Subject: Beginner's RC airplane, request for a design

Hello,

We sell radio-controlled toys under our own brand and have them made under contract. We need a small electric radio-controlled airplane for first-time flyers aged 8 and up, to be flown in parks and on school fields. It should look like a classic high-wing light airplane, with cabin windows and a hint of an engine, and be visible from below at dusk. We expect to sell 100,000 a year. Our target is 9 US dollars ex works, with battery but without transmitter.

For our carton the span may be at most 380 mm and the length at most 280 mm. The wing must come off for packing and replacement. Ready to fly, the airplane must weigh less than 50 g, so that it does little harm when it hits something.

It has to work with our existing 2.4 GHz transmitter, which has two channels, throttle and turn, and it must respond at 80 m. A beginner needs time to think, so level flight should be no faster than 8 m/s. At full throttle it should climb at 10 degrees or more. With the throttle closed it should glide down by itself. One charge should give 10 minutes of normal flying.

The battery is charged outside the airplane with our USB lead. That lead suits one 3.7 V lithium cell and has a two-pole connector with 1 mm round contacts at 2 mm pitch. A child must be able to change the battery without tools.

It should take off from smooth ground or from the hand, land on its wheels from a glide without damage, and survive running nose-first into grass. It must pass EN 71-1 and EN 62115.

Please propose a design that we can take to manufacturers.

Regards,
Product management

---

**Slow enough for a first flight**

Speed and mass settle most of this airplane. I start with a 37 g estimate and check the sum later. The wing is 340 mm in span with a 61 mm chord; less its rounded tips that is 198 cm². At 41.8 g, the figure I end up with, the weight is 0.41 N. At a lift coefficient of 0.69 the level speed is √(2 × 0.41 / (1.225 × 0.0198 × 0.69)) = 7 m/s. The stall, at a coefficient near 1, is at 5.8 m/s.

An injection-moulded wing loses at once. Two ABS skins only 0.5 mm thick over 198 cm² weigh about 21 g, which takes the airplane to nearly 60 g. Expanded polypropylene beads at 35 g/l give a solid wing of about 3 g that springs back after a knock. The section is 5 mm thick with 3.8 mm of camber, and its trailing edge is 2.6 mm so that beads can fill it. Wing, tailplane and both fuselage halves are bead moulded.

**Turning without a rudder**

The obvious layout is a nose propeller and a rudder. It needs a servo of about 2 g, a pushrod and a hinge, and the propeller is first into the grass. I use two motors on the wing instead, 54 mm either side of the centre, with propellers behind the trailing edge. Both faster means climb; one slower means turn. At full throttle in flight each gives about 0.09 N, so one motor alone yaws the airplane with 0.09 × 54 = 4.9 mN·m. The 3.5 degrees of dihedral turn yaw into bank, and a gyroscope on the board steadies it. No control surface is needed, which also serves the price.

Each motor is a 7 × 16 mm coreless type driving a 47 mm propeller directly at 31,000 rpm. For 0.15 N standing still the ideal power is 0.15^1.5 / √(2 × 1.225 × 0.00173) = 0.9 W. At 40% efficiency that is 2.2 W, or 0.7 mN·m: the motor's rated torque, with 1.2 at its peak. A geared 70 mm propeller would cut the ideal power to 0.6 W, but adds two gears, a shaft and bearings on each side. At 9 dollars I keep direct drive. The motor's own bushes carry the propeller.

The propellers are polypropylene, which bends before it chips, and are pressed onto the 1 mm shafts. Thrust pushes them towards the motors, so it never works them loose. An ABS holder with two gluing flanges spreads each motor's load into the foam, and a lip at its front takes the thrust.

**Keeping the weight in front**

Motors at the trailing edge pull the balance aft. I estimate the neutral point at 34 mm behind the leading edge and want the centre of mass near 20. So the battery lies as far forward as its bay allows, and the tail boom is hollow with 3 mm walls. That gets me to 22.3 mm. A standard M8 steel washer of 1.8 g, in a slot 41 mm ahead of the leading edge, moves it by 1.83 × 63 / 41.8 = 2.8 mm, to 19.5. It has 8 mm of foam ahead of it.

The tailplane, 132 × 54 mm, sits level while the wing has 2 degrees of incidence. That trims a glide at about 6.3 m/s, short of the stall.

A hollow boom cannot be moulded in one piece, so the fuselage is split on its centre plane. Two pegs locate the halves, and the left one carries the whole fin so that no glue joint runs up it. Windows and dummy engine are relief in the same mould.

**What a child takes off and puts back**

At 100,000 a year I injection mould the fittings in ABS with walls mostly 1.1 mm thick. One belly housing holds the battery bay, the control board and the undercarriage slot, so three jobs share one mould.

The battery pack holds a 250 mAh cell. It goes in from below and slides 5.5 mm forward, which also drives its plug home. Four lugs ride onto ledges, and a sprung tongue 15 mm long and 1.5 mm thick clicks behind a rib. Lifting it takes about 3 N. I estimate 4 N to close and 9 N to open, plus the plug's friction.

Two wing screws would do, but a hook at the rear and one screw in front save a screw and a boss. The wing drops in, slides back 2.4 mm and is locked. For a pull-out or rough handling I take four times the weight, 1.6 N, which either fixing can carry alone: it bends the hook's toe with 6 × 1.6 × 2.4 / (9 × 1.2²) = 1.8 MPa, against about 40 for ABS, and loads the screw's thread less still. The tailplane slides in from behind with double-sided tape on its top. The tape's bed slopes 3 degrees, so it touches the fin's foot only at the end. A pawl then clicks into a notch.

The undercarriage is one bent length of 1.2 mm spring wire. A glide sinks at about 0.9 m/s, so a landing brings ½ × 0.0418 × 0.9² = 17 mJ. At the 50 g limit the airplane also sinks faster and lands with 17 × (50 / 41.8)² = 24 mJ, of which one wheel 35 mm out takes 24 / (1 + (35 / 40)²) = 14, while the rest rolls the airplane, whose radius of gyration I estimate at 40 mm. One leg with 42 mm of working wire stores about 20 mJ before 1,400 MPa; 1 mm wire would store 14, which leaves no margin. The wheels run on the wire's ends behind pressed polypropylene caps.

**Wires, and how it goes together**

Motor leads run slantwise under the wing, through a notch in its centre pad, into the cabin. Both motors share one keyed plug, so left and right cannot be swapped. The sockets hang on pigtails long enough to be joined 50 mm above the wing seat and then tucked in. A light strip 320 mm long sits in a groove under the wing. The antenna leaves through the belly near the nose and hangs clear of the airplane.

The board is screwed to the belly housing first. Housing, wing mount, tail retainer and washer then go into one fuselage half and the other half is glued on. The wing comes complete with motors, is plugged in, hooked and screwed. Tail, undercarriage and battery follow. One screw frees the wing again and gives access to the plugs. The board cannot be taken out, because it is wider than the opening above it.

**Check against the brief**

- Span 340 mm of 380 and length 253 mm of 280: met. The wing comes off with one screw: met.
- Mass: the pieces add up to 38.7 g, with leads, glue and board parts 41.8 g. That is over my 37 g estimate but under 50 as drawn, provided the beads really are 35 g/l. In 150 g/l foam the pieces weigh 61 g and balance at 33 mm, and it would not fly. This grade must be secured. The propeller guards asked for below, with any ballast, must fit into the 8.2 g left.
- Level speed 7 m/s, or 7.7 at 50 g, against 8: met by calculation, to be flown.
- Climb: (0.18 − 0.08) / 0.41 gives 14 degrees, to be tested. So is the glide; balance and trim are calculated only.
- Ten minutes: at an average 4.5 W the cell lasts 0.25 × 3.7 / 4.5 h = 12 minutes, about 10 with a reserve. To be tested; constant full throttle at 2.3 A gives 6.5.
- Transmitter and 80 m range: the board has a 2.4 GHz receiver; I still need your transmitter's radio protocol, then pairing and range are to be tested.
- USB lead: the 3.7 V cell and the two-pole plug with 1 mm contacts at 2 mm pitch match it; the fit of the plug's keyed body is to be tested. Battery change: it needs no tools, but that a child can manage 9 N plus the plug's friction is not shown. It is to be tested with children, and if it is too much, the rib's 55 degree face must be made flatter.
- Classic look: met, with windows and engine in relief. Visible from below at dusk: 24 lamps under the wing, to be tested.
- Take-off from ground and hand: to be tested. The blades pass 16 mm from the fuselage side, so a hand launch must grip the belly well ahead of them.
- Landing on its wheels, on both or on one: the straight wire is strong enough by calculation, with 20 mJ a leg against 14 at the 50 g limit. Its 2.4 mm bend at the belly raises the stress by about a quarter, which leaves 20 / 1.25² = 13: enough for the 10 at 41.8 g, but at the limit the bend needs a larger radius. Its slot and knocks from the front are to be tested.
- Nose-first into grass: to be tested.
- EN 71-1 and EN 62115: missed as long as the propellers are open; the rest is to be tested. A child's fingers can slip back into them at a hand launch, so before release each needs a guard that keeps fingers out. The model does not have it. Its openings must be designed and its loss of thrust measured. It also adds mass aft, so mass, balance, climb and flight time must be worked out again. At 50 g a climb of 10 degrees would take 0.10 + 0.49 × sin 10° = 0.18 N, all the thrust there is, so the guards must stay well short of that mass. The controller stops both motors when one stays blocked for 0.3 s.
- 9 dollars: not costed, so open until parts, moulds and assembly are priced, guards included. Direct drive, no servo, one cell and a belly housing that does three jobs serve it.

Some weak spots remain to be solved. The propeller bores are stretched 4% on their shafts, and nearly 9% at the tightest limit; the wheel caps are worse. Both need gauged bores, because ordinary tolerances could leave them loose, and the grip that remains once the polypropylene has crept must be worked out before release. The slit in the motor holder closes on its core pin at only 0.6 degrees, so that mould edge will wear and must become a replaceable insert.

design.py (build123d, millimetres) builds the pieces and their assembly, and ends with product, the parts list, where each made piece names the folder of its shop programs. Its other words: bodies: what moves as one, the first standing still; joins: how the copies of a body hold; joints: a tree, each at 0 in the pose drawn; holds_by: the pair that keeps a setting, or hand, or load; flexible: thin and springy; stops: copies that meet at the end of a range; rolls: how it runs on the floor; cables: drawn only; order: each copy with the way it comes from, and how far; show: about six seconds of the product at work; along: threaded on before the wire is fixed; yearly: how many are made in a year; spec: the ratings, loads, sizes and flows of such a product; drives: what moves each axis; balances: it walks, flies, swims or balances; tolerances: datums, sizes and fits that matter, by piece. Part 1 of 2:

FILE: design.py
"""Twin-pusher foam RC airplane. The airframe's origin is under the wing's leading edge, level with the root of its trailing edge; +y is forward."""
import functools
import math

from build123d import *


FOAM_DRAFT, DRAFT, DEEP_DRAFT, SHUT_OFF = 1.5, 1, 0.6, 3  # degrees
WALL, ROOT_R = 1.1, 0.25  # ABS fittings
FOAM_DENSITY = 35  # g/l of the expanded polypropylene (EPP) beads that the foam moulds are charged with
GLUE = 0.1  # bond line in the foam
SCREW_D, SCREW_LONG, SCREW_PILOT, SCREW_CLEAR, BOSS_D = 1.7, 5, 1.35, 1.9, 3.8  # tapping screws
PRESS_BAND = (-0.04, 0.02)  # limits of the moulded bores that are pressed onto a shaft or wire

# Wing
SPAN, CHORD = 340, 61
WING_THICK, WING_THICKEST = 5, 0.25  # mm, and where along the chord
WING_CAMBER, WING_HIGHEST = 3.8, 0.38
WING_EDGE = 2.6
INCIDENCE = 2
DIHEDRAL, ROOT_BLEND = 3.5, 15
TIP_Y, TIP_FRONT, TIP_BACK = -27, 31, 41  # two quarter ellipses
WING_STATIONS = (0, 11, 24, 42, 63, 85, 104, 118, 128, 135, 141, 147, 152, 157, 161, 164, 166.5, 168.3, 169.4, 169.9)
SLAT_X, SLAT_DEPTH, SLAT_WIDE, SLAT_DEEP = (26, 37.5, 133, 143.5), 11.5, 1.3, 0.8
NACELLE_LONG, NACELLE_WIDE, NACELLE_TOP = 26, 23, 8
PAD_WIDE, PAD_DROP = 31, 1.7
PAD_POCKET = (22, -15, -38)  # width, front, back
RIB_Y, RIB_DROP = (-45, -57), 0.9
STRIP_Y, STRIP_LONG, STRIP_WIDE, STRIP_THICK, STRIP_SUNK = -22, 320, 4, 0.4, 0.8
LAMPS, LAMP = 24, (2, 2, 0.7)

# Wing fixing: a hook behind, one screw in front
SCREW_Y, WING_SCREW_LONG = -10, 6
PLATE, PLATE_PROUD, PLATE_TUBE, PLATE_WELL = (22, 9.5), 0.3, 5.6, 3.7
GUSSET = (16, 5)  # width at its foot, depth
HOOK_Y, HOOK_Z, HOOK_PLATE = -49.5, -0.4, (17, 10)
HOOK_WIDE, HOOK_THICK, HOOK_TOE, HOOK_SLIDE, HOOK_PLAY = 9, 1.2, 2.4, 2.4, 0.5
MOUNT_Z, MOUNT_WIDE, MOUNT_Y = -4.6, 23, (-2.5, -58.5)  # flange in the foam
MOUNT_WINDOW, DECK_WIDE = (17.5, -16.3, -42.2), 17.5
FRONT_DECK, REAR_DECK = (-4, -15.5, 0.8), (-43, -57, -1.7)  # front, back, top

# Fuselage rows: y, half width, top, bottom, widest line, half width of the flat deck and of the flat belly, backward bow at the sides
FUSELAGE = [
    (50, 3, -20.5, -28, -24, 0.6, 0.6, 0),
    (49.5, 5.2, -17.3, -31.5, -24, 1.2, 1.2, 0),
    (48.5, 7.4, -15, -34.5, -23, 2.2, 2, 0),
    (46.5, 9.6, -13.2, -38.2, -21.5, 4, 4, 0),
    (44, 10.7, -12.5, -40.3, -20.5, 5.2, 5.5, 0.3),
    (39, 11.6, -12, -41.7, -19.5, 6, 7.2, 1),
    (28, 13, -11.3, -42, -18.5, 7, 7.8, 2.5),
    (17, 14.1, -10.5, -42, -17.5, 7.5, 8, 4),
    (14.5, 14.3, -10.2, -42, -17, 7, 8, 4),
    (11, 14.7, -6.5, -42, -16.5, 6, 8, 4),
    (6, 15.3, -0.5, -42, -16, 6, 8.5, 4),
    (2, 15.7, 3.5, -42, -15, 8, 8.5, 3.5),
    (-4, 16, 6, -42, -14, 11, 8.5, 2.5),
    (-20, 16.3, 6, -42, -12, 12, 8.5, 0),
    (-48, 15.2, 3, -42, -7, 12, 8.5, 0),
    (-61, 14.4, 1.8, -40.6, -3.5, 12, 8, 0),
    (-98, 12.3, -0.2, -33, -4, 10.5, 6, 0),
    (-140, 9.2, -2.4, -23.5, -5.5, 7.7, 4.5, 0),
    (-161, 7.6, -3.5, -19.5, -6.5, 6.2, 3.8, 0),
    (-202, 5.4, -5.5, -17, -8, 4.2, 2.8, 0),
]
FUSELAGE_STATIONS = (50, 49.5, 48.5, 47.2, 45.5, 43, 40, 36, 31, 26, 22, 19, 17, 15.5, 14.3, 13, 11.5, 9.5, 7, 4.5, 2, -1, -5, -11, -19, -29, -39, -48, -56, -64, -74, -87, -103, -119, -134, -147, -158, -169, -180, -191, -202)
ROOF_FULL, BELLY_FULL = 0.62, 0.8  # how square the corners are
WINDOW_DEEP, WINDOW_POST, WINDOW_POSTS = 0.7, 1.6, (-9, -26.5, -35)
SIDE_WINDOWS = [(6.5, -13.5), (-1, 0.2), (-49, -2.4), (-51.5, -10), (-30, -12.4)]
WINDSCREEN = [(9, -13.5), (17, -8.4), (17, 0.6), (1.4, 0.6)]
ENGINE_Y, ENGINE_Z, ENGINE_PITCH, ENGINE_HEAD, ENGINE_OUT = 35, -22, 4.4, (3.6, 5.5), 14.7
EXHAUST_LONG, EXHAUST_D = 14, 2.4
PEGS, PEG_D, PEG_LONG = ((4, -10.5), (-142.5, -16)), 4, 3
HOLLOW = [(-8, 3.8), (-30, 3.8), (-50, 3.3), (-62, 3.1), (-80, 3), (-100, 3), (-120, 3), (-140, 3)]  # y and wall of cabin and tail boom
HOLLOW_END = -137
CABIN_ROOM = (10.5, -55, -8.2)  # half width, back, top
WIRE_WAY = (3.6, -16.5)  # half width and top, over the battery bay
VENT_Y, VENT, VENT_RUN, VENT_DEEP = -68, (4.5, 3), 30, 1  # air outlet and drain in the belly, and the groove that runs out behind it
WEIGHT_D, WEIGHT_BORE, WEIGHT_THICK, WEIGHT_Z = 16, 8.4, 1.6, -24  # an ISO 7089 M8 washer trims the balance; its bore faces the battery socket's lugs

# Fin rows: z, front, back, thickness
FIN = [(-11, -127, -203, 5.2), (-4, -129, -203, 5.3), (-2, -132, -202.8, 5.6), (1, -140, -202.4, 6), (5, -145, -201.8, 5.4), (20, -155.5, -198.6, 4.3),
       (30, -163, -195.3, 4), (35, -168, -192.3, 3.8), (38, -173, -188.6, 3.4), (39.2, -176.8, -185.4, 2.5), (39.7, -179.6, -182.6, 1)]
FIN_STATIONS = (-11, -7, -4, -2, -0.5, 1, 3, 5.5, 9, 14, 20, 26, 31, 34.5, 36.8, 38.2, 39, 39.45, 39.7)
FIN_FULL = (2.6, 3)

# Tail
TAIL_SPAN, TAIL_Y, TAIL_FRONT, TAIL_BACK, TAIL_FULL = 132, -178, 30, 24, (2.1, 2.5)
TAIL_Z, TAIL_THICK, TAIL_ROUND = -13, 3, 1.3
TAIL_TILT = 0  # the trim: at 2 degrees less than the wing it glides well short of the stall
TAIL_STEP, CHEEK_END, CHEEK_GAP = -161, -203, (4.7, 4.3)  # the cheeks squeeze the fin by about 0.2 a side over 28
TAPE = (4, 36, 0.2)
TAPE_RAMP = 3  # the tape's bed and the fin's foot rise aft, so they meet only as the tail goes home
RETAINER_Y, RETAINER, RETAINER_TILT = -156, (6, 17), 9
RETAINER_WEB = (10, 2.5)
PAWL_WIDE, PAWL_GRIP, PAWL_NOTCH = 5, 0.8, (5.8, 2.6, 1)  # the retainer's pawl clicks into a notch under the tailplane

# Drives
MOTOR_X, MOTOR_DROP = 54, 2.5
MOTOR_D, MOTOR_LONG, MOTOR_Y = 7, 16, -63.5  # 716 coreless motor; y of the face at its shaft
SHAFT_D, SHAFT_OUT, SHAFT_GRIP = 1, 5, 0.04
HOLDER_D, HOLDER_BACK, HOLDER_FLANGE, FLANGE_BACK, HOLDER_SLIT = 9.2, 1.3, (20, 9), 4.5, (2, 9)
MOTOR_PLAY, HOLDER_LIP, HOLDER_RIB = 0.04, 5.6, 1.2
PROP_D, PROP_PITCH, HUB_D, HUB_LONG, HUB_GAP = 47, 24, 3.6, 7, 0.5
BLADE = [(1, 2.4, 1.3), (3, 2.8, 1.2), (6, 3.8, 1.1), (10, 5.4, 1), (14, 6.5, 0.9), (17.5, 6.8, 0.85), (20.5, 6, 0.8), (22.3, 4.4, 0.75), (23.2, 2.6, 0.7), (PROP_D / 2, 1.2, 0.7)]  # radius, width, thickness
BLADE_EDGE, BLADE_STEEPEST = 0.5, 32
PROP_RPM = 31000

# Battery pack; its own origin is the middle of its lower front edge
PACK_Y, PACK_WIDE, PACK_LONG, PACK_HIGH, PACK_SLIDE = 35, 10.9, 36, 19.6, 5.5  # it lies well forward, to balance the airplane
PACK_STEP, GRIP_Y, GRIP = (3.5, 9.5), (-6, -30), (2, 2)
LUG_Y, LUG_LONG, LUG_Z, LUG_OUT, LUG_HIGH = (-9, -28), 4, 17.4, 1, 1.4
LUG_RAMP, LEDGE_RAMP, LEAD_IN = 0.8, 0.6, 30  # heights of the ramps on lug and ledge, and the angle of these and of the click's way in
CLICK_Y, CLICK_HIGH, CLICK_LAND, CLICK_HOLD = -17, 0.8, 0.5, 55  # the rib's rear foot, height, crest and holding face
TAB, TAB_Y, TAB_Z = (3, 1.5), -23, 5.5  # a tab in each wall locates the shells
CELL, CELL_CIRCUIT = (8, 25, 17), (4, 2, 16)  # 801725 pouch cell and its protection circuit
PACK_PLUG, PLUG_Z, PLUG_OUT, PLUG_PITCH, PLUG_PIN = (3, 7.5, 4.6), 14.5, 5, 2, 1  # 2 mm pitch battery plug with round contacts
PLUG_COLLAR, PLUG_FLOAT = 0.8, 0.25  # it floats in the shells to find its socket
PLUG_CHAMFER, SOCKET_FUNNEL = 0.4, 0.5  # together they gather it from 0.95 off; pack and float stray 0.5
PACK_SOCKET = (4.8, 6, 6.4)

# Belly housing; its own z starts at the belly
BELLY_Z = -42
BELLY_PLATE = [(8.6, 41), (10, 5), (10, -55)]
BAY_HALF, BAY_HIGH = PACK_WIDE / 2 + LUG_OUT + 0.4, PACK_HIGH + 1
GUIDE_X, GUIDE_PLAY = 4.1, 0.1  # two guides along the ceiling keep the pack level
TONGUE = (5.6, 15, 1.5)  # width, length, thickness: 3 N lift it over the rib
RAIL_X = 8.7
SWITCH_AT, SWITCH, SWITCH_KNOB, SWITCH_TRAVEL = (-3, -34.5), (3.6, 9, 3.5), (1.5, 3), 2
LAMP_AT, LAMP_HOLE = (6, -17.5), (3, 1.8)
ANTENNA_AT, ANTENNA_HOLE, ANTENNA_D = (-5.5, 38.5), 1.6, 0.81
SLEEVE_LONG = 4.5

# Control board
BOARD, BOARD_Y, BOARD_Z = (20, 38, 0.8), -31, 5.6
BOARD_HOLES = ((-6.6, 15.6), (6.6, -5.8))
BATTERY_PADS, ANTENNA_PADS, WIRE_HOLE = ((3.4, 16.9), (6.2, 16.9)), ((-4, -17), (-6, -17)), 0.8
MOTOR_PADS, LIGHT_PADS, LEAD_PADS_Y, LEAD_HOLE = (-6.2, -4.2, 4.2, 6.2), (-1.8, 0, 1.8), 10.3, 0.6  # all inside the rails that carry the board

# The wing's two connectors hang on pigtails under the roof opening: poles, pitch, the socket's width, thickness and length, the plug's depth in it and its grip
MOTOR_CONNECTOR = (4, 2, 10, 4.4, 11.3, 6.3, 3.2)  # Molex 51006 and 51005
LIGHT_CONNECTOR = (3, 1.25, 5.7, 3.7, 6.9, 3, 1.5)  # Molex PicoBlade 51047 and 51021
MOTOR_CONNECTOR_X, LIGHT_CONNECTOR_X, CONNECTOR_Y, CONNECTOR_Z = -3.3, 5.4, -29.5, -8  # where they are tucked away
LEAD_PIN, PIGTAIL_LOOP = 0.4, (-64, -25)  # the loop of slack, back and bottom

# Undercarriage
WIRE_D, BEND_R = 1.2, 2.4
GEAR_LOOP, GEAR_LEAN = 9.4, 3  # the loop's width on the wire's centre line, and how its sides lean in
GEAR_SUNK, GEAR_SPRING = 9.5, 0.35  # depth of its slot, and the squeeze a side at the slot's mouth
GEAR_BARB, GEAR_TONGUE, GEAR_SLIT = 0.3, 3.6, 1  # a barb on a sprung tongue clicks under the loop
GEAR_KNEE, GEAR_DROP, GEAR_SPLAY, AXLE_LONG = 1.5, 32, 43, 8.2
WHEEL_D, WHEEL_RIM, WHEEL_WIDE, WHEEL_HUB, WHEEL_BORE, SPOKES, SPOKE = 15, 1.5, 1.8, (3.2, 3.5), 1.4, 3, 1.2
CAP, CAP_BORE = (3, 4.5), (WIRE_D - 0.05, 3.6)  # pressed on
WIRE_BAND = (-0.015, 0.015)  # limits of the drawn spring wire

DATUM_Z = WHEEL_D / 2 + GEAR_DROP - BELLY_Z  # the airframe's origin over the floor


def tan(degrees):
    return math.tan(math.radians(degrees))


def between(rows, at):
    """The row at a station, on curves through the given rows that never overshoot them."""
    rows = sorted(rows)
    rates = [[(v - u) / (b[0] - a[0]) for u, v in zip(a, b)] for a, b in zip(rows, rows[1:])]
    slopes = [rates[0], *([2 * p * q / (p + q) if p * q > 0 else 0 for p, q in zip(a, b)] for a, b in zip(rates, rates[1:])), rates[-1]]
    k = max([0] + [i for i in range(len(rows) - 1) if rows[i][0] <= at])
    h = rows[k + 1][0] - rows[k][0]
    t = (at - rows[k][0]) / h
    return [(1 + 2 * t) * (1 - t) ** 2 * a + t * (1 - t) ** 2 * h * p + t * t * (3 - 2 * t) * b + t * t * (t - 1) * h * q for a, b, p, q in zip(rows[k], rows[k + 1], slopes[k], slopes[k + 1])]


def curve(points, closed=False):
    """A spline with evenly numbered points, so that the sections of a loft match."""
    return Edge.make_spline([Vector(p) for p in points], periodic=closed, parameters=list(range(len(points) + closed)))


def outline(plane, points, radius=0):
    """A polygon on a plane, with round corners."""
    area = sum(a[0] * b[1] - a[1] * b[0] for a, b in zip(points, [*points[1:], points[0]]))
    face = Face(Wire.make_polygon([plane.from_local_coords(p) for p in (points if area > 0 else points[::-1])]))
    return face.fillet_2d(radius, face.vertices()) if radius else face


def oblong(plane, u0, u1, v0, v1, radius=0):
    return outline(plane, [(u0, v0), (u1, v0), (u1, v1), (u0, v1)], radius)


def level(z):
    return Plane.XY.offset(z)


def side(x):
    return Plane.YZ.offset(x)


def station(y):
    """The plane at y, with x and z as its coordinates; it looks aft."""
    return Plane.XZ.offset(-y)


def roots(builder, *planes):
    """The inside corners where walls stand on these planes."""
    lies = lambda edge, plane: all(abs(plane.to_local_coords(edge @ t).Z) < 0.001 for t in (0, 0.4, 1))
    return [edge for edge in builder.edges() if any(lies(edge, plane) for plane in planes) and edge.is_interior]


def oval(count, front, back):
    """Points round a unit superellipse, fuller as the powers rise."""
    turns = [2 * math.pi * (k + 0.5) / count for k in range(count)]
    reach = lambda t, n: (abs(math.cos(t)) ** n + abs(math.sin(t)) ** n) ** (-1 / n)
    return [(math.cos(t) * (r := reach(t, front if math.sin(t) > 0 else back)), math.sin(t) * r) for t in turns]


# ---------------------------------------------------------------- wing

def rise(x):
    return tan(DIHEDRAL) * (math.hypot(x, ROOT_BLEND) - ROOT_BLEND)


def chord_z(x, y):
    return rise(x) + WING_EDGE / 2 + (y + CHORD) * tan(INCIDENCE)


def seat_z(y):
    return chord_z(0, y) - PAD_DROP


def wing_edges(x):
    """The y of the leading and the trailing edge."""
    left = lambda reach: math.sqrt(1 - (max(abs(x) - SPAN / 2 + reach, 0) / reach) ** 2)
    return TIP_Y * (1 - left(TIP_FRONT)), TIP_Y - (CHORD + TIP_Y) * left(TIP_BACK)


def wing_z(x, y, face=0):
    """The height of the top (1), the camber line (0) or the underside (-1)."""
    front, back = wing_edges(x)
    f, size = min(max((front - y) / (front - back), 0), 1), (front - back) / CHORD
    camber = 1 - ((f - WING_HIGHEST) / (WING_HIGHEST if f < WING_HIGHEST else 1 - WING_HIGHEST)) ** 2
    most = WING_THICK * size ** 0.22
    if f < WING_THICKEST:
        thick = most * math.sqrt(1 - (1 - f / WING_THICKEST) ** 2)
    else:
        thick = most - max(most - WING_EDGE, 0) * ((f - WING_THICKEST) / (1 - WING_THICKEST)) ** 2.2
    return chord_z(x, y) + WING_CAMBER * camber * size ** 1.5 + face * thick / 2


def wing_section(x):
    front, back = wing_edges(x)
    ys = [front + (back - front) * (k / 10) ** 2 for k in range(11)]
    points = [(x, y, wing_z(x, y, 1)) for y in ys[:0:-1]] + [(x, y, wing_z(x, y, -1)) for y in ys]
    return Face(Wire([curve(points), Edge.make_line(points[-1], points[0])]))


def nacelle_sections(x):
    """Bell-shaped sections under a level ridge; their feet stand on the camber line."""
    sections = []
    for share in (-0.01, 0.25, 0.5, 0.75, 1, 1.15):
        y = -CHORD + share * NACELLE_LONG
        half, top = NACELLE_WIDE / 2 * (1 - 0.72 * share), rise(x) + NACELLE_TOP - 0.5 * max(share - 0.75, 0)
        high = max(top - wing_z(x, y, 1), 0) + 0.3
        bell = ((0, 0), (0.22, 0.08), (0.42, 0.33), (0.58, 0.62), (0.8, 0.85), (1.1, 1))
        points = [(x + way * u * half, y, top - v * high + (rise(x + way * u * half) - rise(x)) * v) for way, part in ((-1, bell[:0:-1]), (1, bell)) for u, v in part]
        feet = [(p[0], y, wing_z(p[0], y) - 0.3) for p in (points[-1], points[0])]
        sections.append(Face(Wire([curve(points), *Wire.make_polygon([points[-1], *feet, points[0]], close=False).edges()])))
    return sections


def slat_sections(way):
    """Sections along the slat line, each mitred and sunk into the top skin."""
    a, b, c, d = SLAT_X
    shares = (-0.08, 0.05, 0.14, 0.3, 0.5, 0.75)
    path = [(a + (b - a) * s, -SLAT_DEPTH * s, 0.7, 0.7) for s in shares] + [(b, -SLAT_DEPTH, 0.4, 1), (c, -SLAT_DEPTH, -0.4, 1)]
    path += [(d + (c - d) * s, -SLAT_DEPTH * s, -0.7, 0.7) for s in shares[::-1]]
    sections = []
    for x, y, nx, ny in path:
        floor = max(wing_z(x, y, 1) - SLAT_DEEP, chord_z(x, y) + 0.5)
        corners = ((-0.3, 0), (0.3, 0), (1, 2.5), (-1, 2.5))
        sections.append(Face(Wire.make_polygon([(way * (x + u * SLAT_WIDE * nx), y + u * SLAT_WIDE * ny, floor + h) for u, h in corners])))
    return sections


def under_wing(x, front, back, floor):
    """A side profile from a floor, given as z by y, up to the camber line."""
    ys = [back + (front - back) * k / 8 for k in range(9)]
    top = [(x, y, wing_z(x, y)) for y in ys]
    return Face(Wire([curve(top), *Wire.make_polygon([top[-1], (x, front, floor(front)), (x, back, floor(back)), top[0]], close=False).edges()]))


def strip_z(x):
    return wing_z(x, STRIP_Y, -1) + STRIP_SUNK


def strip_profile(y, long, drop):
    """The band, seen from behind, that hangs under the floor of the light strip's groove."""
    xs = [long * (k / 32 - 0.5) for k in range(33)]
    top, bottom = ([(x, y, strip_z(x) - down) for x in xs] for down in (0, drop))
    return Face(Wire([curve(top), Edge.make_line(top[-1], bottom[-1]), curve(bottom[::-1]), Edge.make_line(bottom[0], top[0])]))


MOTOR_Z = rise(MOTOR_X) - MOTOR_DROP
FORWARD = Rot(-90, 0, 0)  # a drive's own z runs forward, its y down


def motor_place(way):
    return Pos(way * MOTOR_X, MOTOR_Y, MOTOR_Z) * FORWARD


def plate_profile(over, under, long):
    """A side profile that follows the wing's top skin at the screw."""
    ys = [SCREW_Y + long * (k / 4 - 0.5) for k in range(5)]
    top, bottom = ([(0, y, wing_z(0, y, 1) + PLATE_PROUD + lift) for y in ys] for lift in (over, -under))
    return Face(Wire([curve(top), Edge.make_line(top[-1], bottom[-1]), curve(bottom[::-1]), Edge.make_line(bottom[0], top[0])]))


def plate_plan(room):
    wide, long = PLATE[0] / 2 + room, PLATE[1] / 2 + room
    return oblong(level(0), -wide, wide, SCREW_Y - long, SCREW_Y + long, 0.8 + room)


def plate_gusset(room):
    """A web from the plate's ends down to its tube."""
    top = wing_z(0, SCREW_Y, 1) + PLATE_PROUD - WALL / 2
    ends = ((top, PLATE[0] / 2 - 0.5, WALL / 2 + 0.1), (top - GUSSET[1], GUSSET[0] / 2, WALL / 2))
    return [oblong(level(z), -wide - 2 * room, wide + 2 * room, SCREW_Y - thick - room, SCREW_Y + thick + room) for z, wide, thick in ends]


def hook_plan(z, y=0, room=0):
    wide, long = HOOK_PLATE[0] / 2 + room, HOOK_PLATE[1] / 2 + room
    return oblong(level(z), -wide, wide, y - long, y + long, 0.8 + room)


@functools.cache
def make_wing():
    with BuildPart() as pad:
        extrude(under_wing(0, -1.5, -CHORD + 0.6, seat_z), PAD_WIDE / 2, both=True)
        extrude(oblong(level(-2), -PAD_POCKET[0] / 2, PAD_POCKET[0] / 2, *PAD_POCKET[1:], 2), 12, taper=FOAM_DRAFT, mode=Mode.SUBTRACT)
    with BuildPart() as plate_recess:
        extrude(plate_profile(4, WALL + GLUE / 2, PLATE[1] + 2), PLATE[0], both=True)
        extrude(plate_plan(GLUE), 20, mode=Mode.INTERSECT)
    with BuildPart() as wing:
        loft([wing_section(x) for x in sorted({way * x for x in WING_STATIONS for way in (-1, 1)})])
        add(pad.part)
        for way in (-1, 1):
            x = way * MOTOR_X
            loft(nacelle_sections(x))
            loft(slat_sections(way), ruled=True, mode=Mode.SUBTRACT)
            # Stiffening rib out to the motor pad, and the pad with its trough
            loft([under_wing(way * u, *RIB_Y, lambda y: wing_z(u, y, -1) - RIB_DROP) for u in (PAD_WIDE / 2 - 1, MOTOR_X - 8)], ruled=True)
            pad_front = MOTOR_Y + FLANGE_BACK + HOLDER_FLANGE[1] + 1.5
            extrude(under_wing(x, pad_front, -CHORD + 0.3, lambda y: MOTOR_Z + WALL / 2 + GLUE / 2), HOLDER_FLANGE[0] / 2 + 1.5, both=True)
            with Locations(motor_place(way)):
                Cylinder(HOLDER_D / 2 + GLUE / 2, MOTOR_LONG + WALL + 0.5, rotation=(0, 0, 90), align=(Align.CENTER, Align.CENTER, Align.MIN), mode=Mode.SUBTRACT)
        # Groove for the light strip; it notches the centre pad, where the motor leads go in
        extrude(strip_profile(STRIP_Y, STRIP_LONG + 2, 8), STRIP_WIDE / 2 + 0.5, both=True, mode=Mode.SUBTRACT)
        add(plate_recess.part, mode=Mode.SUBTRACT)
        loft(plate_gusset(GLUE), ruled=True, mode=Mode.SUBTRACT)
        with BuildSketch(level(0)):
            with Locations((0, SCREW_Y)):
                Circle(PLATE_TUBE / 2 + GLUE / 2)
        extrude(amount=12, taper=-DRAFT, mode=Mode.SUBTRACT)
        extrude(hook_plan(HOOK_Z + WALL + GLUE / 2, HOOK_Y, GLUE), -3, mode=Mode.SUBTRACT)
    return wing.part


def make_wing_plate():
    floor = FRONT_DECK[2]
    with BuildPart() as plate:
        extrude(plate_profile(0, WALL, PLATE[1] + 2), PLATE[0], both=True)
        extrude(plate_plan(0), 20, mode=Mode.INTERSECT)
        with BuildPart(mode=Mode.PRIVATE) as tube:
            with BuildSketch(level(floor)):
                with Locations((0, SCREW_Y)):
                    Circle(PLATE_TUBE / 2)
            extrude(amount=12, taper=-DRAFT)
            extrude(plate_profile(8, WALL / 2, PLATE[1] + 2), PLATE[0], both=True, mode=Mode.SUBTRACT)
        add(tube.part)
        loft(plate_gusset(0), ruled=True)
        with BuildSketch(level(floor + WALL)):
            with Locations((0, SCREW_Y)):
                Circle(PLATE_WELL / 2)
        extrude(amount=12, taper=-DRAFT, mode=Mode.SUBTRACT)
        with Locations((0, SCREW_Y, floor)):
            Cylinder(SCREW_CLEAR / 2, 3 * WALL, mode=Mode.SUBTRACT)
    return plate.part


TOE_TOP = REAR_DECK[2] - WALL - 0.05 - HOOK_Z  # in the hook's own z
TOE_ROOT = -0.6


def toe_window():
    """The steel that passes through the hook's plate to form the top of the toe."""
    tip, lean = TOE_ROOT - HOOK_TOE, (WALL + 1 - TOE_TOP) * tan(SHUT_OFF)
    ramp = [(TOE_ROOT, TOE_TOP), (tip + 0.6, TOE_TOP), (tip, TOE_TOP - 0.35), (tip - 0.1, TOE_TOP - 0.35), (tip - 0.1 - lean, WALL + 1), (TOE_ROOT, WALL + 1)]
    with BuildPart() as steel:
        extrude(outline(side(0), ramp), HOOK_WIDE, both=True)
        extrude(oblong(level(TOE_TOP - 0.5), -HOOK_WIDE / 2 - 0.1, HOOK_WIDE / 2 + 0.1, -5, 5), 6, taper=-SHUT_OFF, mode=Mode.INTERSECT)
    return steel.part


def make_wing_hook():
    tip, bottom = TOE_ROOT - HOOK_TOE, TOE_TOP - HOOK_THICK
    with BuildPart() as hook:
        extrude(hook_plan(0), WALL, taper=DRAFT)
        extrude(oblong(level(0), -HOOK_WIDE / 2, HOOK_WIDE / 2, tip, TOE_ROOT + HOOK_THICK), bottom, taper=DRAFT)
        add(toe_window(), mode=Mode.SUBTRACT)
        fillet(roots(hook, level(0)), ROOT_R)
        fillet(roots(hook, level(TOE_TOP)), 0.1)
    return hook.part


def mount_hollows():
    """The rooms under the mount's two decks."""
    rooms = []
    for front, back, top in (FRONT_DECK, REAR_DECK):
        with BuildPart() as room:
            extrude(oblong(level(MOUNT_Z), -DECK_WIDE / 2 + WALL, DECK_WIDE / 2 - WALL, back + WALL, front - WALL, 0.5), top - WALL - MOUNT_Z, taper=DRAFT)
        rooms.append(room.part)
    return rooms


def make_wing_mount():
    slot_back = HOOK_Y + TOE_ROOT - HOOK_PLAY
    with BuildPart() as mount:
        extrude(oblong(level(MOUNT_Z), -MOUNT_WIDE / 2, MOUNT_WIDE / 2, *MOUNT_Y, 1.5), WALL, taper=DRAFT)
        for front, back, top in (FRONT_DECK, REAR_DECK):
            extrude(oblong(level(MOUNT_Z), -DECK_WIDE / 2, DECK_WIDE / 2, back, front, 1.5), top - MOUNT_Z, taper=DRAFT)
        add(mount_hollows(), mode=Mode.SUBTRACT)
        extrude(oblong(level(MOUNT_Z), -MOUNT_WINDOW[0] / 2, MOUNT_WINDOW[0] / 2, *MOUNT_WINDOW[1:], 1.5), WALL, mode=Mode.SUBTRACT)
        # Screw boss under the front deck, slot for the hook in the rear one
        with BuildSketch(level(FRONT_DECK[2] - WALL)):
            with Locations((0, SCREW_Y)):
                Circle(BOSS_D / 2 + 0.1)
        extrude(amount=MOUNT_Z + 0.1 - FRONT_DECK[2] + WALL, taper=DRAFT)
        fillet(roots(mount, level(MOUNT_Z + WALL), level(FRONT_DECK[2] - WALL), level(REAR_DECK[2] - WALL)), ROOT_R)
        with Locations((0, SCREW_Y, FRONT_DECK[2])):
            CounterSinkHole(SCREW_PILOT / 2, SCREW_CLEAR / 2, counter_sink_angle=90)
        extrude(oblong(level(REAR_DECK[2]), -HOOK_WIDE / 2 - 0.25, HOOK_WIDE / 2 + 0.25, slot_back, slot_back + HOOK_THICK + HOOK_SLIDE + 2 * HOOK_PLAY, 0.3), -WALL, mode=Mode.SUBTRACT)
    return mount.part


def make_light_strip():
    pitch = STRIP_LONG / LAMPS
    with BuildPart() as strip:
        extrude(strip_profile(STRIP_Y, STRIP_LONG, STRIP_THICK), STRIP_WIDE / 2, both=True)
        with Locations([(x, STRIP_Y, strip_z(x) - STRIP_THICK - LAMP[2] / 2 + 0.1) for x in (pitch * (k - (LAMPS - 1) / 2) for k in range(LAMPS))]):
            Box(LAMP[0], LAMP[1], LAMP[2] + 0.2)
    return strip.part


# ---------------------------------------------------------------- fuselage

def fuselage_section(y, inset=0, wall=0):
    """The right half's outline at y, carried 1 mm past the centre plane; deck and belly fall away by the draft. inset gives the windows' floor, wall the inside."""
    _, half, top, bottom, mid, deck, belly, bow = between(FUSELAGE, y)
    half, top, bottom, fall = half - inset - wall, top - inset * 1.4 - wall, bottom + inset + wall, tan(FOAM_DRAFT)
    deck, belly, mid = deck - 0.8 * wall, belly - 0.6 * wall, mid - 0.7 * wall
    at = lambda x, z: Vector(x, y - bow * (max(x, 0) / half) ** 2, z)
    edges = []
    for z, flat, full, way in ((top, deck, ROOF_FULL, 1), (bottom, belly, BELLY_FULL, -1)):
        skin = lambda x: z - way * fall * x
        lead = flat + full * (half - flat)
        turn = at(flat, skin(flat))
        pull = Vector(lead, turn.Y - 2 * bow * flat / half ** 2 * (lead - flat), skin(lead))
        edges += [Edge.make_bezier(at(-1, skin(-1)), Vector(flat / 2, y, skin(flat / 2)), turn),
                  Edge.make_bezier(turn, pull, at(half, mid + full * (skin(half) - mid)), at(half, mid))]
    return Wire([*edges, Edge.make_line(at(-1, top + fall), at(-1, bottom - fall))])


def tail_rise(y):
    return (y - TAIL_Y) * tan(TAIL_TILT)


def tail_slot(*corners):
    """The side profile of the tailplane's slot; corners carry it up from its ceiling."""
    front, ceiling = TAIL_Y + TAIL_FRONT + GLUE, TAIL_Z + TAIL_THICK
    slot = [(-210, TAIL_Z), (front, TAIL_Z), (front, ceiling), *[(y, ceiling + up) for y, up in corners]]
    return outline(side(-6), [(y, z + tail_rise(y)) for y, z in slot])


def fin_section(z):
    _, front, back, thick = between(FIN, z)
    return Face(Wire([curve([(u * thick / 2, (front + back) / 2 + v * (front - back) / 2, z) for u, v in oval(32, *FIN_FULL)], closed=True)]))


@functools.cache
def fin():
    with BuildPart() as blade:
        loft([fin_section(z) for z in FIN_STATIONS])
        extrude(tail_slot((TAIL_STEP, 0), (TAIL_STEP, TAPE[2]), (-210, TAPE[2] + (TAIL_STEP + 210) * tan(TAPE_RAMP))), 12, mode=Mode.SUBTRACT)
        extrude(oblong(side(-6), HOLLOW_END - 2, -120, -15, -4.6), 12, mode=Mode.SUBTRACT)  # its root keeps out of the hollow boom
    return blade.part


@functools.cache
def fuselage_skin():
    """The solid right half, with windows, dummy engine, wing seat and tail slot."""
    with BuildPart() as glazing:
        extrude(outline(side(8), SIDE_WINDOWS, 0.6), 10)
        for y in WINDOW_POSTS:
            extrude(oblong(side(8), y - WINDOW_POST / 2, y + WINDOW_POST / 2, -20, 5), 10, mode=Mode.SUBTRACT)
        extrude(outline(side(-2), WINDSCREEN), 20)
        add(Solid.make_loft([fuselage_section(y, WINDOW_DEEP) for y in FUSELAGE_STATIONS]), mode=Mode.SUBTRACT)
    with BuildPart() as skin:
        add(Solid.make_loft([fuselage_section(y) for y in FUSELAGE_STATIONS]))
        add(glazing.part, mode=Mode.SUBTRACT)
        extrude(outline(side(-2), [(12, seat_z(12)), (-CHORD - 0.3, seat_z(-CHORD - 0.3)), (-CHORD - 0.3, 12), (12, 12)]), 20, mode=Mode.SUBTRACT)
        extrude(tail_slot((TAIL_STEP, 0), (TAIL_STEP, 15), (-210, 15)), 16, mode=Mode.SUBTRACT)
        # Dummy engine: a block, two cylinder heads and an exhaust pipe
        long, high = ENGINE_HEAD
        extrude(oblong(side(10), ENGINE_Y - ENGINE_PITCH - 0.4, ENGINE_Y + ENGINE_PITCH + 0.4, ENGINE_Z - high / 2 - 1, ENGINE_Z + high / 2 + 1, 1.5), ENGINE_OUT - 11.3, taper=5)
        for y in (ENGINE_Y - ENGINE_PITCH / 2, ENGINE_Y + ENGINE_PITCH / 2):
            extrude(oblong(side(ENGINE_OUT - 1.5), y - long / 2, y + long / 2, ENGINE_Z - high / 2, ENGINE_Z + high / 2, 1), 1.5, taper=8)
        extrude(oblong(side(10), ENGINE_Y + 2 - EXHAUST_LONG, ENGINE_Y + 2, ENGINE_Z - high / 2 - 0.4 - EXHAUST_D, ENGINE_Z - high / 2 - 0.4, 1), ENGINE_OUT - 11.5, taper=5)
        split(bisect_by=Plane.YZ, keep=Keep.TOP)
    return skin.part


BAY_FRONT, BAY_BACK = PACK_Y + 0.7, PACK_Y - PACK_LONG - PACK_SLIDE - 0.4
SOCKET_MOUTH = PACK_Y - PACK_STEP[0] + PLUG_COLLAR + 0.4
CRADLE_FRONT = SOCKET_MOUTH + PACK_SOCKET[1] + 0.05 + WALL
WEIGHT_Y = CRADLE_FRONT + 0.5  # its rear face
GEAR_SLOT = WIRE_D + 0.35
GEAR_Y = BAY_BACK - WALL - GEAR_SLOT / 2
GEAR_BACK = GEAR_Y - GEAR_SLOT / 2 - WALL
RETAINER_PLACE = Pos(0, RETAINER_Y, between(FUSELAGE, RETAINER_Y)[3] - 0.3) * Rot(-RETAINER_TILT, 0, 0)
PAWL_HIGH = (TAIL_Z + tail_rise(RETAINER_Y) + PAWL_GRIP - RETAINER_PLACE.position.Z) / math.cos(math.radians(RETAINER_TILT))
PAWL_Y = (RETAINER_PLACE * Pos(0, WALL / 2, PAWL_HIGH)).position.Y  # its catching edge


def belly_plan(z, room=0):
    """Its ends bow out, as draft for the recess in the foam."""
    right = [(x + room, y + math.copysign(room, y)) for x, y in BELLY_PLATE]
    front, back = ((0, y + math.copysign(x * tan(SHUT_OFF), y)) for x, y in (right[0], right[-1]))
    plan = outline(level(z), [front, *right, back, *[(-x, y) for x, y in right[::-1]]])
    return plan.fillet_2d(2.5, [corner for corner in plan.vertices() if abs(corner.X) > 1])


def retainer_plan(z, room=0):
    wide, long = RETAINER[0] / 2 + room, RETAINER[1] / 2 + room
    return oblong(level(z), -wide, wide, -long, long, 0.8)


@functools.cache
def fuselage_rooms():
    """What the core forms in the right half: each pocket widens toward the split."""
    deck, board = BELLY_Z + WALL + GLUE / 2, BELLY_Z + BOARD_Z
    pockets = [  # depth, front, back, bottom, top
        (BAY_HALF + WALL + GLUE, BAY_FRONT + WALL + GLUE, GEAR_BACK - 1, BELLY_Z, BELLY_Z + BAY_HIGH + WALL + GLUE),  # battery bay
        (abs(ANTENNA_AT[0]) + 1.1, CRADLE_FRONT + 0.6, PACK_Y - 4, BELLY_Z - 0.2, WIRE_WAY[1] - 0.6),  # its socket, and the antenna's way down
        (WIRE_WAY[0], CRADLE_FRONT - 0.5, GEAR_BACK - 3, BELLY_Z + BAY_HIGH - 1, WIRE_WAY[1]),  # battery leads and antenna
        (RAIL_X + 0.5, BAY_BACK + 0.5, BELLY_PLATE[-1][1] + 1, BELLY_Z - 0.4, board + 2),  # the board's rails
        (CABIN_ROOM[0], GEAR_BACK - 0.4, CABIN_ROOM[1], board - 0.5, CABIN_ROOM[2]),  # cabin
    ]
    keel = lambda y, up: (y, between(FUSELAGE, y)[3] + up)
    lip, end = VENT_Y - VENT[1], VENT_Y - VENT_RUN
    groove = [keel(lip, VENT_DEEP), keel((lip + end) / 2, VENT_DEEP * 0.6), keel(end, 0.2)]
    with BuildPart() as rooms:
        for depth, front, back, bottom, top in pockets:
            extrude(oblong(side(depth), back, front, bottom, top, 0.5), -depth - 1, taper=-FOAM_DRAFT)
        # Roof opening, groove for the mount's flange, recess for the belly plate, hollow cabin and tail boom
        extrude(oblong(side(DECK_WIDE / 2 + 0.2), REAR_DECK[1] - GLUE, FRONT_DECK[0] + GLUE, CABIN_ROOM[2] - 0.8, 8, 0.5), -DECK_WIDE / 2 - 1, taper=-SHUT_OFF)
        extrude(oblong(side(MOUNT_WIDE / 2 + GLUE), MOUNT_Y[1] - GLUE, MOUNT_Y[0] + GLUE, MOUNT_Z - GLUE / 2, MOUNT_Z + WALL + GLUE / 2), -MOUNT_WIDE / 2 - 1, taper=-DRAFT)
        extrude(belly_plan(deck, GLUE), -4)
        with BuildPart(mode=Mode.PRIVATE) as hollow:
            add(Solid.make_loft([fuselage_section(y, wall=wall) for y, wall in HOLLOW]))
            extrude(oblong(side(15), HOLLOW_END, GEAR_BACK - 1.2, -50, 10), -17, taper=-FOAM_DRAFT, mode=Mode.INTERSECT)
            extrude(oblong(side(-2), -CHORD - 1.5, 0, CABIN_ROOM[2] - 0.4, 12, 1), 17, taper=-FOAM_DRAFT, mode=Mode.SUBTRACT)
            # The keel keeps its thickness over the vent's groove
            bridge = [keel(VENT_Y, 0), keel(VENT_Y, 2.5), *[(y, z + HOLLOW[-1][1] + 0.2) for y, z in groove], keel(end - 10, 2.5), keel(end - 10, 0)]
            extrude(outline(side(-2), bridge), 17, mode=Mode.SUBTRACT)
        add(hollow.part)
        with BuildPart(mode=Mode.PRIVATE) as seat:
            extrude(retainer_plan(WALL + GLUE / 2, GLUE), -4)
            extrude(oblong(level(WALL), -WALL / 2 - GLUE, WALL / 2 + GLUE, -RETAINER_WEB[0] / 2 - GLUE, RETAINER_WEB[0] / 2 + GLUE), RETAINER_WEB[1] + GLUE)
            extrude(oblong(level(WALL), -PAWL_WIDE / 2 - GLUE, PAWL_WIDE / 2 + GLUE, -WALL / 2 - GLUE, WALL / 2 + GLUE), PAWL_HIGH - WALL)
        add(seat.part.moved(RETAINER_PLACE))
        # Round slot for the nose weight, ahead of the socket's cradle
        with BuildPart(mode=Mode.PRIVATE) as slot:
            r = WEIGHT_D / 2 + GLUE
            extrude(oblong(side(r + 0.5), WEIGHT_Y, WEIGHT_Y + WEIGHT_THICK, WEIGHT_Z - r - 1, WEIGHT_Z + r + 1), -r - 1.5, taper=-FOAM_DRAFT)
            with Locations(Pos(0, WEIGHT_Y, WEIGHT_Z) * FORWARD):
                Cylinder(r, 4 * WEIGHT_THICK, rotation=(0, 0, 180), mode=Mode.INTERSECT)
        add(slot.part)
        # Vent through the belly, with its groove
        vent = [keel(VENT_Y, -1), keel(VENT_Y, 5), keel(lip, 5), *groove, keel(end, -1)]
        extrude(outline(side(VENT[0] / 2), vent), -VENT[0] / 2 - 1)
    return rooms.part


def pegs(room):
    """Two pegs stand on the left half and find their holes in the right."""
    with BuildPart() as pins:
        with BuildSketch(side(0)):
            with Locations(*PEGS):
                Circle(PEG_D / 2 + room)
        extrude(amount=PEG_LONG + 3 * room, taper=5)
    return pins.part


def make_fuselage_right():
    with BuildPart() as half:
        add(fuselage_skin())
        add(fin(), mode=Mode.SUBTRACT)
        add(fuselage_rooms(), mode=Mode.SUBTRACT)
        add(pegs(GLUE), mode=Mode.SUBTRACT)
    return half.part


def make_fuselage_left():
    """It carries the whole fin."""
    with BuildPart() as half:
        add(fuselage_skin())
        add(fin())
        add(fuselage_rooms(), mode=Mode.SUBTRACT)
        mirror(about=Plane.YZ, mode=Mode.REPLACE)
        add(pegs(0))
    return half.part


def make_nose_weight():
    with BuildPart() as weight:
        Cylinder(WEIGHT_D / 2, WEIGHT_THICK, align=(Align.CENTER, Align.CENTER, Align.MIN))
        Hole(WEIGHT_BORE / 2)
    return weight.part


# ---------------------------------------------------------------- tail

@functools.cache
def make_tailplane():
    with BuildPart() as tail:
        plan = [(u * TAIL_SPAN / 2, v * (TAIL_FRONT if v > 0 else TAIL_BACK), 0) for u, v in oval(36, *TAIL_FULL)]
        extrude(Face(Wire([curve(plan, closed=True)])), TAIL_THICK, dir=(0, 0, 1))
        fillet(tail.edges().group_by(Axis.Z)[0] + tail.edges().group_by(Axis.Z)[-1], TAIL_ROUND)
        # Two cheeks carry the deck on, either side of the fin
        for way in (-1, 1):
            cheeks = []
            for y, gap in zip((TAIL_STEP - GLUE, CHEEK_END), CHEEK_GAP):
                _, half, top, *_ = between(FUSELAGE, y)
                foot, top = TAIL_THICK / 2, top - TAIL_Z - tail_rise(y)
                cheeks.append(outline(station(y - TAIL_Y), [(way * gap / 2, foot), (way * half, foot), (way * (half - 0.1), top), (way * (gap / 2 + 0.1), top)], 0.6))
            loft(cheeks, ruled=True)
        # The tape's sloping bed between them, and the notch for the pawl
        front, back = TAIL_STEP - TAIL_Y, CHEEK_END - TAIL_Y
        bed = [(front, TAIL_THICK / 2), (front, TAIL_THICK), (back, TAIL_THICK + (front - back) * tan(TAPE_RAMP)), (back, TAIL_THICK / 2)]
        extrude(outline(side(0), bed), CHEEK_GAP[0] / 2 + 0.8, both=True)
        wide, long, deep = PAWL_NOTCH
        extrude(oblong(level(0), -wide / 2, wide / 2, PAWL_Y - TAIL_Y - long, PAWL_Y - TAIL_Y + 0.05), deep, mode=Mode.SUBTRACT)
    return tail.part


def make_tail_tape():
    with BuildPart() as tape:
        Box(*TAPE, align=(Align.CENTER, Align.MAX, Align.MIN))
    return tape.part


def make_tail_retainer():
    with BuildPart() as retainer:
        extrude(retainer_plan(0), WALL, taper=DRAFT)
        extrude(oblong(level(WALL), -WALL / 2, WALL / 2, -RETAINER_WEB[0] / 2, RETAINER_WEB[0] / 2, 0.3), RETAINER_WEB[1], taper=DEEP_DRAFT)
        # The pawl passes through the keel; the tailplane's rounded edge rides up its bevel
        extrude(oblong(level(WALL), -PAWL_WIDE / 2, PAWL_WIDE / 2, -WALL / 2 - 0.05, WALL / 2 + 0.05), PAWL_HIGH - WALL, taper=DEEP_DRAFT)
        chamfer(retainer.edges().filter_by(Axis.X).group_by(Axis.Z)[-1].sort_by(Axis.Y)[0], PAWL_GRIP - 0.1)
        fillet(roots(retainer, level(WALL)), ROOT_R)
    return retainer.part


# ---------------------------------------------------------------- drives

def blade_slope(r):
    return min(PROP_PITCH / (2 * math.pi * r), tan(BLADE_STEEPEST))


def blade_section(r, wide, thick, hand, way):
    """A cambered section, sheared to the pitch; the shaft is z, the thrust +z."""
    at = lambda u, lift: (way * r, way * hand * u * wide / 2, u * wide / 2 * blade_slope(r) + lift)
    back = [at(u, BLADE_EDGE / 2 + (thick - BLADE_EDGE + 0.1) * (1 - u * u)) for u in (-1, -0.5, 0, 0.5, 1)]
    face = [at(u, -BLADE_EDGE / 2 + 0.1 * (1 - u * u)) for u in (1, 0.5, 0, -0.5, -1)]
    return Face(Wire([curve(back), Edge.make_line(back[-1], face[0]), curve(face), Edge.make_line(face[-1], back[0])]))


def propeller(hand):
    """hand 1 pushes forward when it turns clockwise, seen from behind."""
    with BuildPart() as prop:
        with BuildSketch():
            Circle(HUB_D / 2)
        extrude(amount=HUB_LONG / 2, both=True, taper=DRAFT)
        for way in (-1, 1):
            loft([blade_section(*row, hand, way) for row in BLADE])
        with Locations((0, 0, HUB_LONG / 2)):
            CounterSinkHole((SHAFT_D - SHAFT_GRIP) / 2, SHAFT_D / 2 + 0.3, SHAFT_OUT - HUB_GAP + 0.2, 90)
    return prop.part


def make_propeller_right():
    return propeller(1)


def make_propeller_left():
    return propeller(-1)


def holder_bore():
    """The core pin: drafted, with three flats that leave straight ribs to centre the motor in its glue, and a lead-in."""
    long = MOTOR_LONG - HOLDER_BACK
    with BuildPart() as pin:
        with BuildSketch(level(MOTOR_LONG)):
            Circle(MOTOR_D / 2 + MOTOR_PLAY)
        extrude(amount=-long, taper=-DEEP_DRAFT)
        fillet(pin.edges().sort_by(Axis.Z)[-1], ROOT_R)
        with BuildSketch(level(HOLDER_BACK)):
            with PolarLocations((MOTOR_D + MOTOR_PLAY) / 2, 3, 30):
                Rectangle(1, HOLDER_RIB, align=(Align.MIN, Align.CENTER))
        extrude(amount=long, mode=Mode.SUBTRACT)
        with Locations((0, 0, HOLDER_BACK)):
            Cone(MOTOR_D / 2 + 0.35, MOTOR_D / 2 - 0.15, 0.8, align=(Align.CENTER, Align.CENTER, Align.MIN))
    return pin.part


def make_motor_holder():
    outer, end = HOLDER_D / 2, MOTOR_LONG + WALL
    with BuildPart() as holder:
        with BuildSketch(level(FLANGE_BACK)) as section:
            Circle(outer)
            with Locations((0, 0.08)):
                Rectangle(HOLDER_FLANGE[0], WALL + 0.16)
            fillet([corner for corner in section.vertices() if abs(corner.X) < outer and abs(corner.Y) > 0.1], ROOT_R)
        extrude(amount=HOLDER_FLANGE[1], taper=DEEP_DRAFT)
        for start, stop in ((FLANGE_BACK, HOLDER_BACK), (FLANGE_BACK + HOLDER_FLANGE[1], end)):
            with BuildSketch(level(start)):
                Circle(outer - (start - FLANGE_BACK) * tan(DEEP_DRAFT))
            extrude(amount=stop - start, taper=DEEP_DRAFT)
        add(holder_bore(), mode=Mode.SUBTRACT)
        with Locations((0, 0, end)):
            Hole(HOLDER_LIP / 2)
        extrude(oblong(level(end - HOLDER_SLIT[1]), -HOLDER_SLIT[0] / 2, HOLDER_SLIT[0] / 2, HOLDER_LIP / 2 - 0.6, outer + 1), HOLDER_SLIT[1], taper=-DRAFT, mode=Mode.SUBTRACT)
    return holder.part


def make_motor_can():
    """Steel can with its magnet, bushes and brush cap; z runs from the face at the shaft to the leads."""
    r, bush = MOTOR_D / 2, SHAFT_D / 2 + 0.02
    with BuildPart() as can:
        with BuildSketch(Plane.XZ):
            Polygon((bush, 0), (r - 0.3, 0), (r, 0.3), (r, MOTOR_LONG - 0.3), (r - 0.3, MOTOR_LONG), (0, MOTOR_LONG), (0, MOTOR_LONG - 1.5), (r - 0.4, MOTOR_LONG - 1.5), (r - 0.4, 0.8), (r - 1.1, 0.8), (r - 1.1, MOTOR_LONG - 3.5), (bush, MOTOR_LONG - 3.5), align=None)
        revolve(axis=Axis.Z)
    return can.part


def make_motor_rotor():
    """Shaft and cup winding."""
    r, shaft, end = MOTOR_D / 2, SHAFT_D / 2, MOTOR_LONG - 1.6
    with BuildPart() as rotor:
        with BuildSketch(Plane.XZ):
            Polygon((0, -SHAFT_OUT), (shaft - 0.1, -SHAFT_OUT), (shaft, 0.1 - SHAFT_OUT), (shaft, MOTOR_LONG - 3.4), (r - 0.95, MOTOR_LONG - 3.4), (r - 0.95, 1.5), (r - 0.55, 1.5), (r - 0.55, end - 0.8), (shaft, end - 0.8), (shaft, end), (0, end), align=None)
        revolve(axis=Axis.Z)
    return rotor.part


# ---------------------------------------------------------------- belly housing

def bay_sections(wall):
    """The battery bay at the belly and at its ceiling: the room (wall 0) or the outside."""
    sections = []
    for z in (0, BAY_HIGH + wall):
        half = BAY_HALF + wall - z * tan(DEEP_DRAFT)
        sections.append(oblong(level(z), -half, half, BAY_BACK - wall + z * tan(DEEP_DRAFT), BAY_FRONT + wall - z * tan(SHUT_OFF), 0.3 + wall))
    return sections


LEDGE_X, LEDGE_TOP = (PACK_WIDE / 2 + 0.2, BAY_HALF + 2 * WALL), LUG_Z - 0.1
LEDGES = [(PACK_Y + y - PACK_SLIDE + 0.4, PACK_Y + y + 0.3) for y in LUG_Y]  # back and front

def over_ledges():
    """The steel that comes through the ceiling to form the four ledges' tops and ramps."""
    inner, outer = LEDGE_X
    with BuildPart() as steel:
        for back, front in LEDGES:
            ramp = [(back, LEDGE_TOP), (back, LEDGE_TOP - LEDGE_RAMP), (back + LEDGE_RAMP / tan(LEAD_IN), LEDGE_TOP)]
            for way in (-1, 1):
                extrude(oblong(level(LEDGE_TOP), way * inner, way * outer, back, front), 5, taper=-SHUT_OFF)
                extrude(outline(side(way * inner), ramp), way * (outer - inner))
    return steel.solids()


def gear_barb():
    """The barb in the undercarriage's slot, and the steel that comes through the slot's roof to form its top."""
    top = GEAR_SUNK - WIRE_D - 0.05
    wall = GEAR_SLOT / 2 - top * tan(DEEP_DRAFT)
    tip, root = GEAR_Y + wall - WIRE_D + GEAR_BARB, GEAR_Y - wall - 0.2
    with BuildPart() as barb:
        extrude(outline(side(0), [(root, top + 0.3), (tip, top), (tip, top - 0.3), (root, top - 2.2)]), GEAR_TONGUE / 2 - 0.6, both=True)
    with BuildPart() as steel:
        window = [(root, top + 0.3), (tip, top), (tip + 4 * tan(SHUT_OFF), top + 4), (GEAR_BACK - 1, top + 4), (GEAR_BACK - 1, top + 0.3)]
        extrude(outline(side(0), window), GEAR_TONGUE / 2 + GEAR_SLIT / 2, both=True)
    return barb.part, steel.part


def gear_slits():
    """The two blades that free the barb's tongue; they lean, to shut on the core in the slot."""
    with BuildPart() as blades:
        for way in (-1, 1):
            foot = oblong(level(WALL + 0.3), way * GEAR_TONGUE / 2, way * (GEAR_TONGUE / 2 + GEAR_SLIT), GEAR_BACK - 0.5, GEAR_Y - GEAR_SLOT / 2 + 0.1)
            extrude(foot, GEAR_SUNK, taper=-SHUT_OFF)
    return blades.solids()


def click_profile(y, z, way):
    """A tooth with its steep face at y: the pack's rib (way 1), or the tongue's bump that hangs behind it (-1)."""
    high = CLICK_HIGH + 0.3
    crest = CLICK_HIGH / tan(CLICK_HOLD)
    points = [(crest - high / tan(CLICK_HOLD), CLICK_HIGH - high), (crest, CLICK_HIGH), (crest + CLICK_LAND, CLICK_HIGH), (crest + CLICK_LAND + high / tan(LEAD_IN), CLICK_HIGH - high)]
    return outline(side(0), [(y + way * u, z + way * v) for u, v in points])


def bay_room():
    """What the core forms: the bay less its guides, its ledges and the steel over them, and the undercarriage's slot."""
    inner, outer = LEDGE_X
    with BuildPart() as room:
        loft(bay_sections(0), ruled=True)
        for way in (-1, 1):
            extrude(oblong(level(PACK_HIGH + GUIDE_PLAY), way * GUIDE_X, way * (GUIDE_X + WALL), BAY_BACK - 1, BAY_FRONT), 2, mode=Mode.SUBTRACT)
            ledge = [(inner, 0), (outer, 0), (outer, -1.4), (inner + 0.7, -1.4), (inner, -0.7)]
            for back, front in LEDGES:
                extrude(outline(station(front), [(way * x, LEDGE_TOP + z) for x, z in ledge]), front - back, mode=Mode.SUBTRACT)
        add(over_ledges(), mode=Mode.SUBTRACT)
        half = GEAR_LOOP / 2 + WIRE_D / 2 - (GEAR_KNEE + 0.5) * tan(GEAR_LEAN) - GEAR_SPRING
        extrude(oblong(level(0), -half, half, GEAR_Y - GEAR_SLOT / 2, GEAR_Y + GEAR_SLOT / 2), GEAR_SUNK, taper=DEEP_DRAFT)
        extrude(oblong(level(0), -half - 0.3, half + 0.3, GEAR_Y - GEAR_SLOT / 2 - 0.3, GEAR_Y + GEAR_SLOT / 2 + 0.3), 0.5, taper=35)
        add([*gear_barb(), *gear_slits()], mode=Mode.SUBTRACT)
    return room.part


def make_belly_housing():
    socket_half, socket_z = PACK_SOCKET[0] / 2 + 0.05, PLUG_Z - PACK_SOCKET[2] / 2 - 0.05
    bump_y = PACK_Y + CLICK_Y + CLICK_HIGH / tan(CLICK_HOLD) - 0.05
    tip, rails_back = bump_y + 0.6, BOARD_Y - BOARD[1] / 2
    with BuildPart() as housing:
        extrude(belly_plan(0), WALL, taper=DRAFT)
        loft(bay_sections(WALL), ruled=True)
        # Block round the undercarriage's slot, cradle for the battery socket, rails and bosses for the board
        extrude(oblong(level(0), -GEAR_LOOP / 2 - 1.4, GEAR_LOOP / 2 + 1.4, GEAR_BACK, BAY_BACK + 0.5, 0.6), GEAR_SUNK + WALL, taper=DEEP_DRAFT)
        extrude(oblong(level(0), -socket_half - WALL - 0.3, socket_half + WALL + 0.3, PACK_Y - 1, CRADLE_FRONT + 0.3, 0.8), PLUG_Z + 2, taper=DEEP_DRAFT)
        for way in (-1, 1):
            extrude(oblong(level(0), way * (RAIL_X - WALL - 0.25), way * RAIL_X, rails_back, BAY_BACK), BOARD_Z, taper=DRAFT)
        with BuildSketch(level(0)):
            with Locations([(x, BOARD_Y + y) for x, y in BOARD_HOLES]):
                Circle(BOSS_D / 2 + 0.05)
        extrude(amount=BOARD_Z, taper=DRAFT)
        add(bay_room(), mode=Mode.SUBTRACT)
        with Locations([(x, BOARD_Y + y, BOARD_Z) for x, y in BOARD_HOLES]):
            CounterSinkHole(SCREW_PILOT / 2, SCREW_CLEAR / 2, SCREW_LONG - BOARD[2] + 0.5, 90)
        # Notches over the ledges and for the socket
        add(over_ledges(), mode=Mode.SUBTRACT)
        extrude(oblong(level(socket_z), -socket_half, socket_half, SOCKET_MOUTH - 0.3, CRADLE_FRONT - WALL), 12, taper=-DEEP_DRAFT, mode=Mode.SUBTRACT)
        extrude(oblong(level(socket_z), -socket_half + 0.2, socket_half - 0.2, BAY_FRONT + WALL - 0.3, CRADLE_FRONT - WALL - 0.1, 0.4), WALL - socket_z, taper=DEEP_DRAFT, mode=Mode.SUBTRACT)
        # Sprung tongue in the ceiling; its bump clicks behind the pack's rib
        extrude(oblong(level(BAY_HIGH + WALL), -TONGUE[0] / 2, TONGUE[0] / 2, tip - TONGUE[1] - 3, tip), TONGUE[2] - WALL)
        with BuildSketch(level(BAY_HIGH)):
            with Locations((0, tip + WALL)):
                Rectangle(TONGUE[0] + 2 * WALL, TONGUE[1] + WALL, align=(Align.CENTER, Align.MAX))
            with Locations((0, tip)):
                Rectangle(TONGUE[0], TONGUE[1], align=(Align.CENTER, Align.MAX), mode=Mode.SUBTRACT)
        extrude(amount=WALL, mode=Mode.SUBTRACT)
        extrude(click_profile(bump_y, PACK_HIGH + CLICK_HIGH + 0.05, -1), TONGUE[0] / 2, both=True)
        # Openings for the switch's knob, the antenna and the indicator lamp
        with BuildSketch(level(0)):
            with Locations(SWITCH_AT):
                RectangleRounded(SWITCH_KNOB[0] + 1, SWITCH_KNOB[0] + SWITCH_TRAVEL + 1, 0.5)
            with Locations(ANTENNA_AT):
                Circle(ANTENNA_HOLE / 2)
            with Locations(LAMP_AT):
                SlotOverall(*LAMP_HOLE, rotation=90)
        extrude(amount=WALL, mode=Mode.SUBTRACT)
        fillet(roots(housing, level(WALL)), ROOT_R)
        # Two slits and a window free the tongue that carries the undercarriage's barb
        add(gear_slits(), mode=Mode.SUBTRACT)
        add(gear_barb()[1], mode=Mode.SUBTRACT)
    return housing.part


# ---------------------------------------------------------------- battery pack

def pack_profile(inset):
    long, high = PACK_STEP
    return [(-inset, inset), (-inset, high - inset), (-long - inset, high - inset), (-long - inset, PACK_HIGH - inset), (inset - PACK_LONG, PACK_HIGH - inset), (inset - PACK_LONG, inset)]


def shell_room():
    """What the core forms in the right shell: the cell's room and the notch that holds the plug."""
    with BuildPart() as room:
        extrude(outline(side(0), pack_profile(WALL), 0.3), PACK_WIDE / 2 - WALL, taper=DRAFT)
        extrude(oblong(side(0), -PACK_STEP[0] - 2, -PACK_STEP[0] + 0.5, PLUG_Z - PACK_PLUG[2] / 2 - PLUG_FLOAT, PLUG_Z + PACK_PLUG[2] / 2 + PLUG_FLOAT), PACK_PLUG[0] / 2 + PLUG_FLOAT)
    return room.part


def battery_shell():
    half = PACK_WIDE / 2
    with BuildPart() as shell:
        extrude(outline(side(0), pack_profile(0), 0.8), half, taper=DRAFT)
        # Flange that closes the bay, and two lugs that ride onto its ledges
        extrude(oblong(side(half - 0.5), 0.9 - PACK_LONG, -0.9, 0.1, WALL + 0.2), LUG_OUT + 0.7)
        for y in LUG_Y:
            lug = [(y - LUG_LONG, LUG_Z), (y - LUG_RAMP / tan(LEAD_IN), LUG_Z), (y, LUG_Z + LUG_RAMP), (y, LUG_Z + LUG_HIGH), (y - LUG_LONG, LUG_Z + LUG_HIGH)]
            extrude(outline(side(half), lug), LUG_OUT)
        # Thumb ribs below, click rib above
        for y in GRIP_Y:
            extrude(oblong(side(0), y - GRIP[0] / 2, y + GRIP[0] / 2, -GRIP[1], WALL - 0.1, 0.8), half - 1, taper=DRAFT)
        extrude(click_profile(CLICK_Y, PACK_HIGH, 1), TONGUE[0] / 2)
        add(shell_room(), mode=Mode.SUBTRACT)
        fillet(roots(shell, side(half - WALL)), ROOT_R)
    return shell.part


def shell_tabs(room):
    """The left shell's four tabs, or with room their notches in the right."""
    wide, thick = TAB[0] + room, WALL + room
    with BuildPart() as tabs:
        with BuildSketch(side(0)):
            with Locations([(y, TAB_Z) for y in (-WALL / 2, WALL / 2 - PACK_LONG)]):
                Rectangle(thick, wide)
            with Locations([(TAB_Y, z) for z in (WALL / 2, PACK_HIGH - WALL / 2)]):
                Rectangle(wide, thick)
        extrude(amount=TAB[1] + room, taper=DRAFT)
    return tabs.part


def make_battery_shell_right():
    with BuildPart() as shell:
        add(battery_shell())
        add(shell_tabs(0.2), mode=Mode.SUBTRACT)
    return shell.part
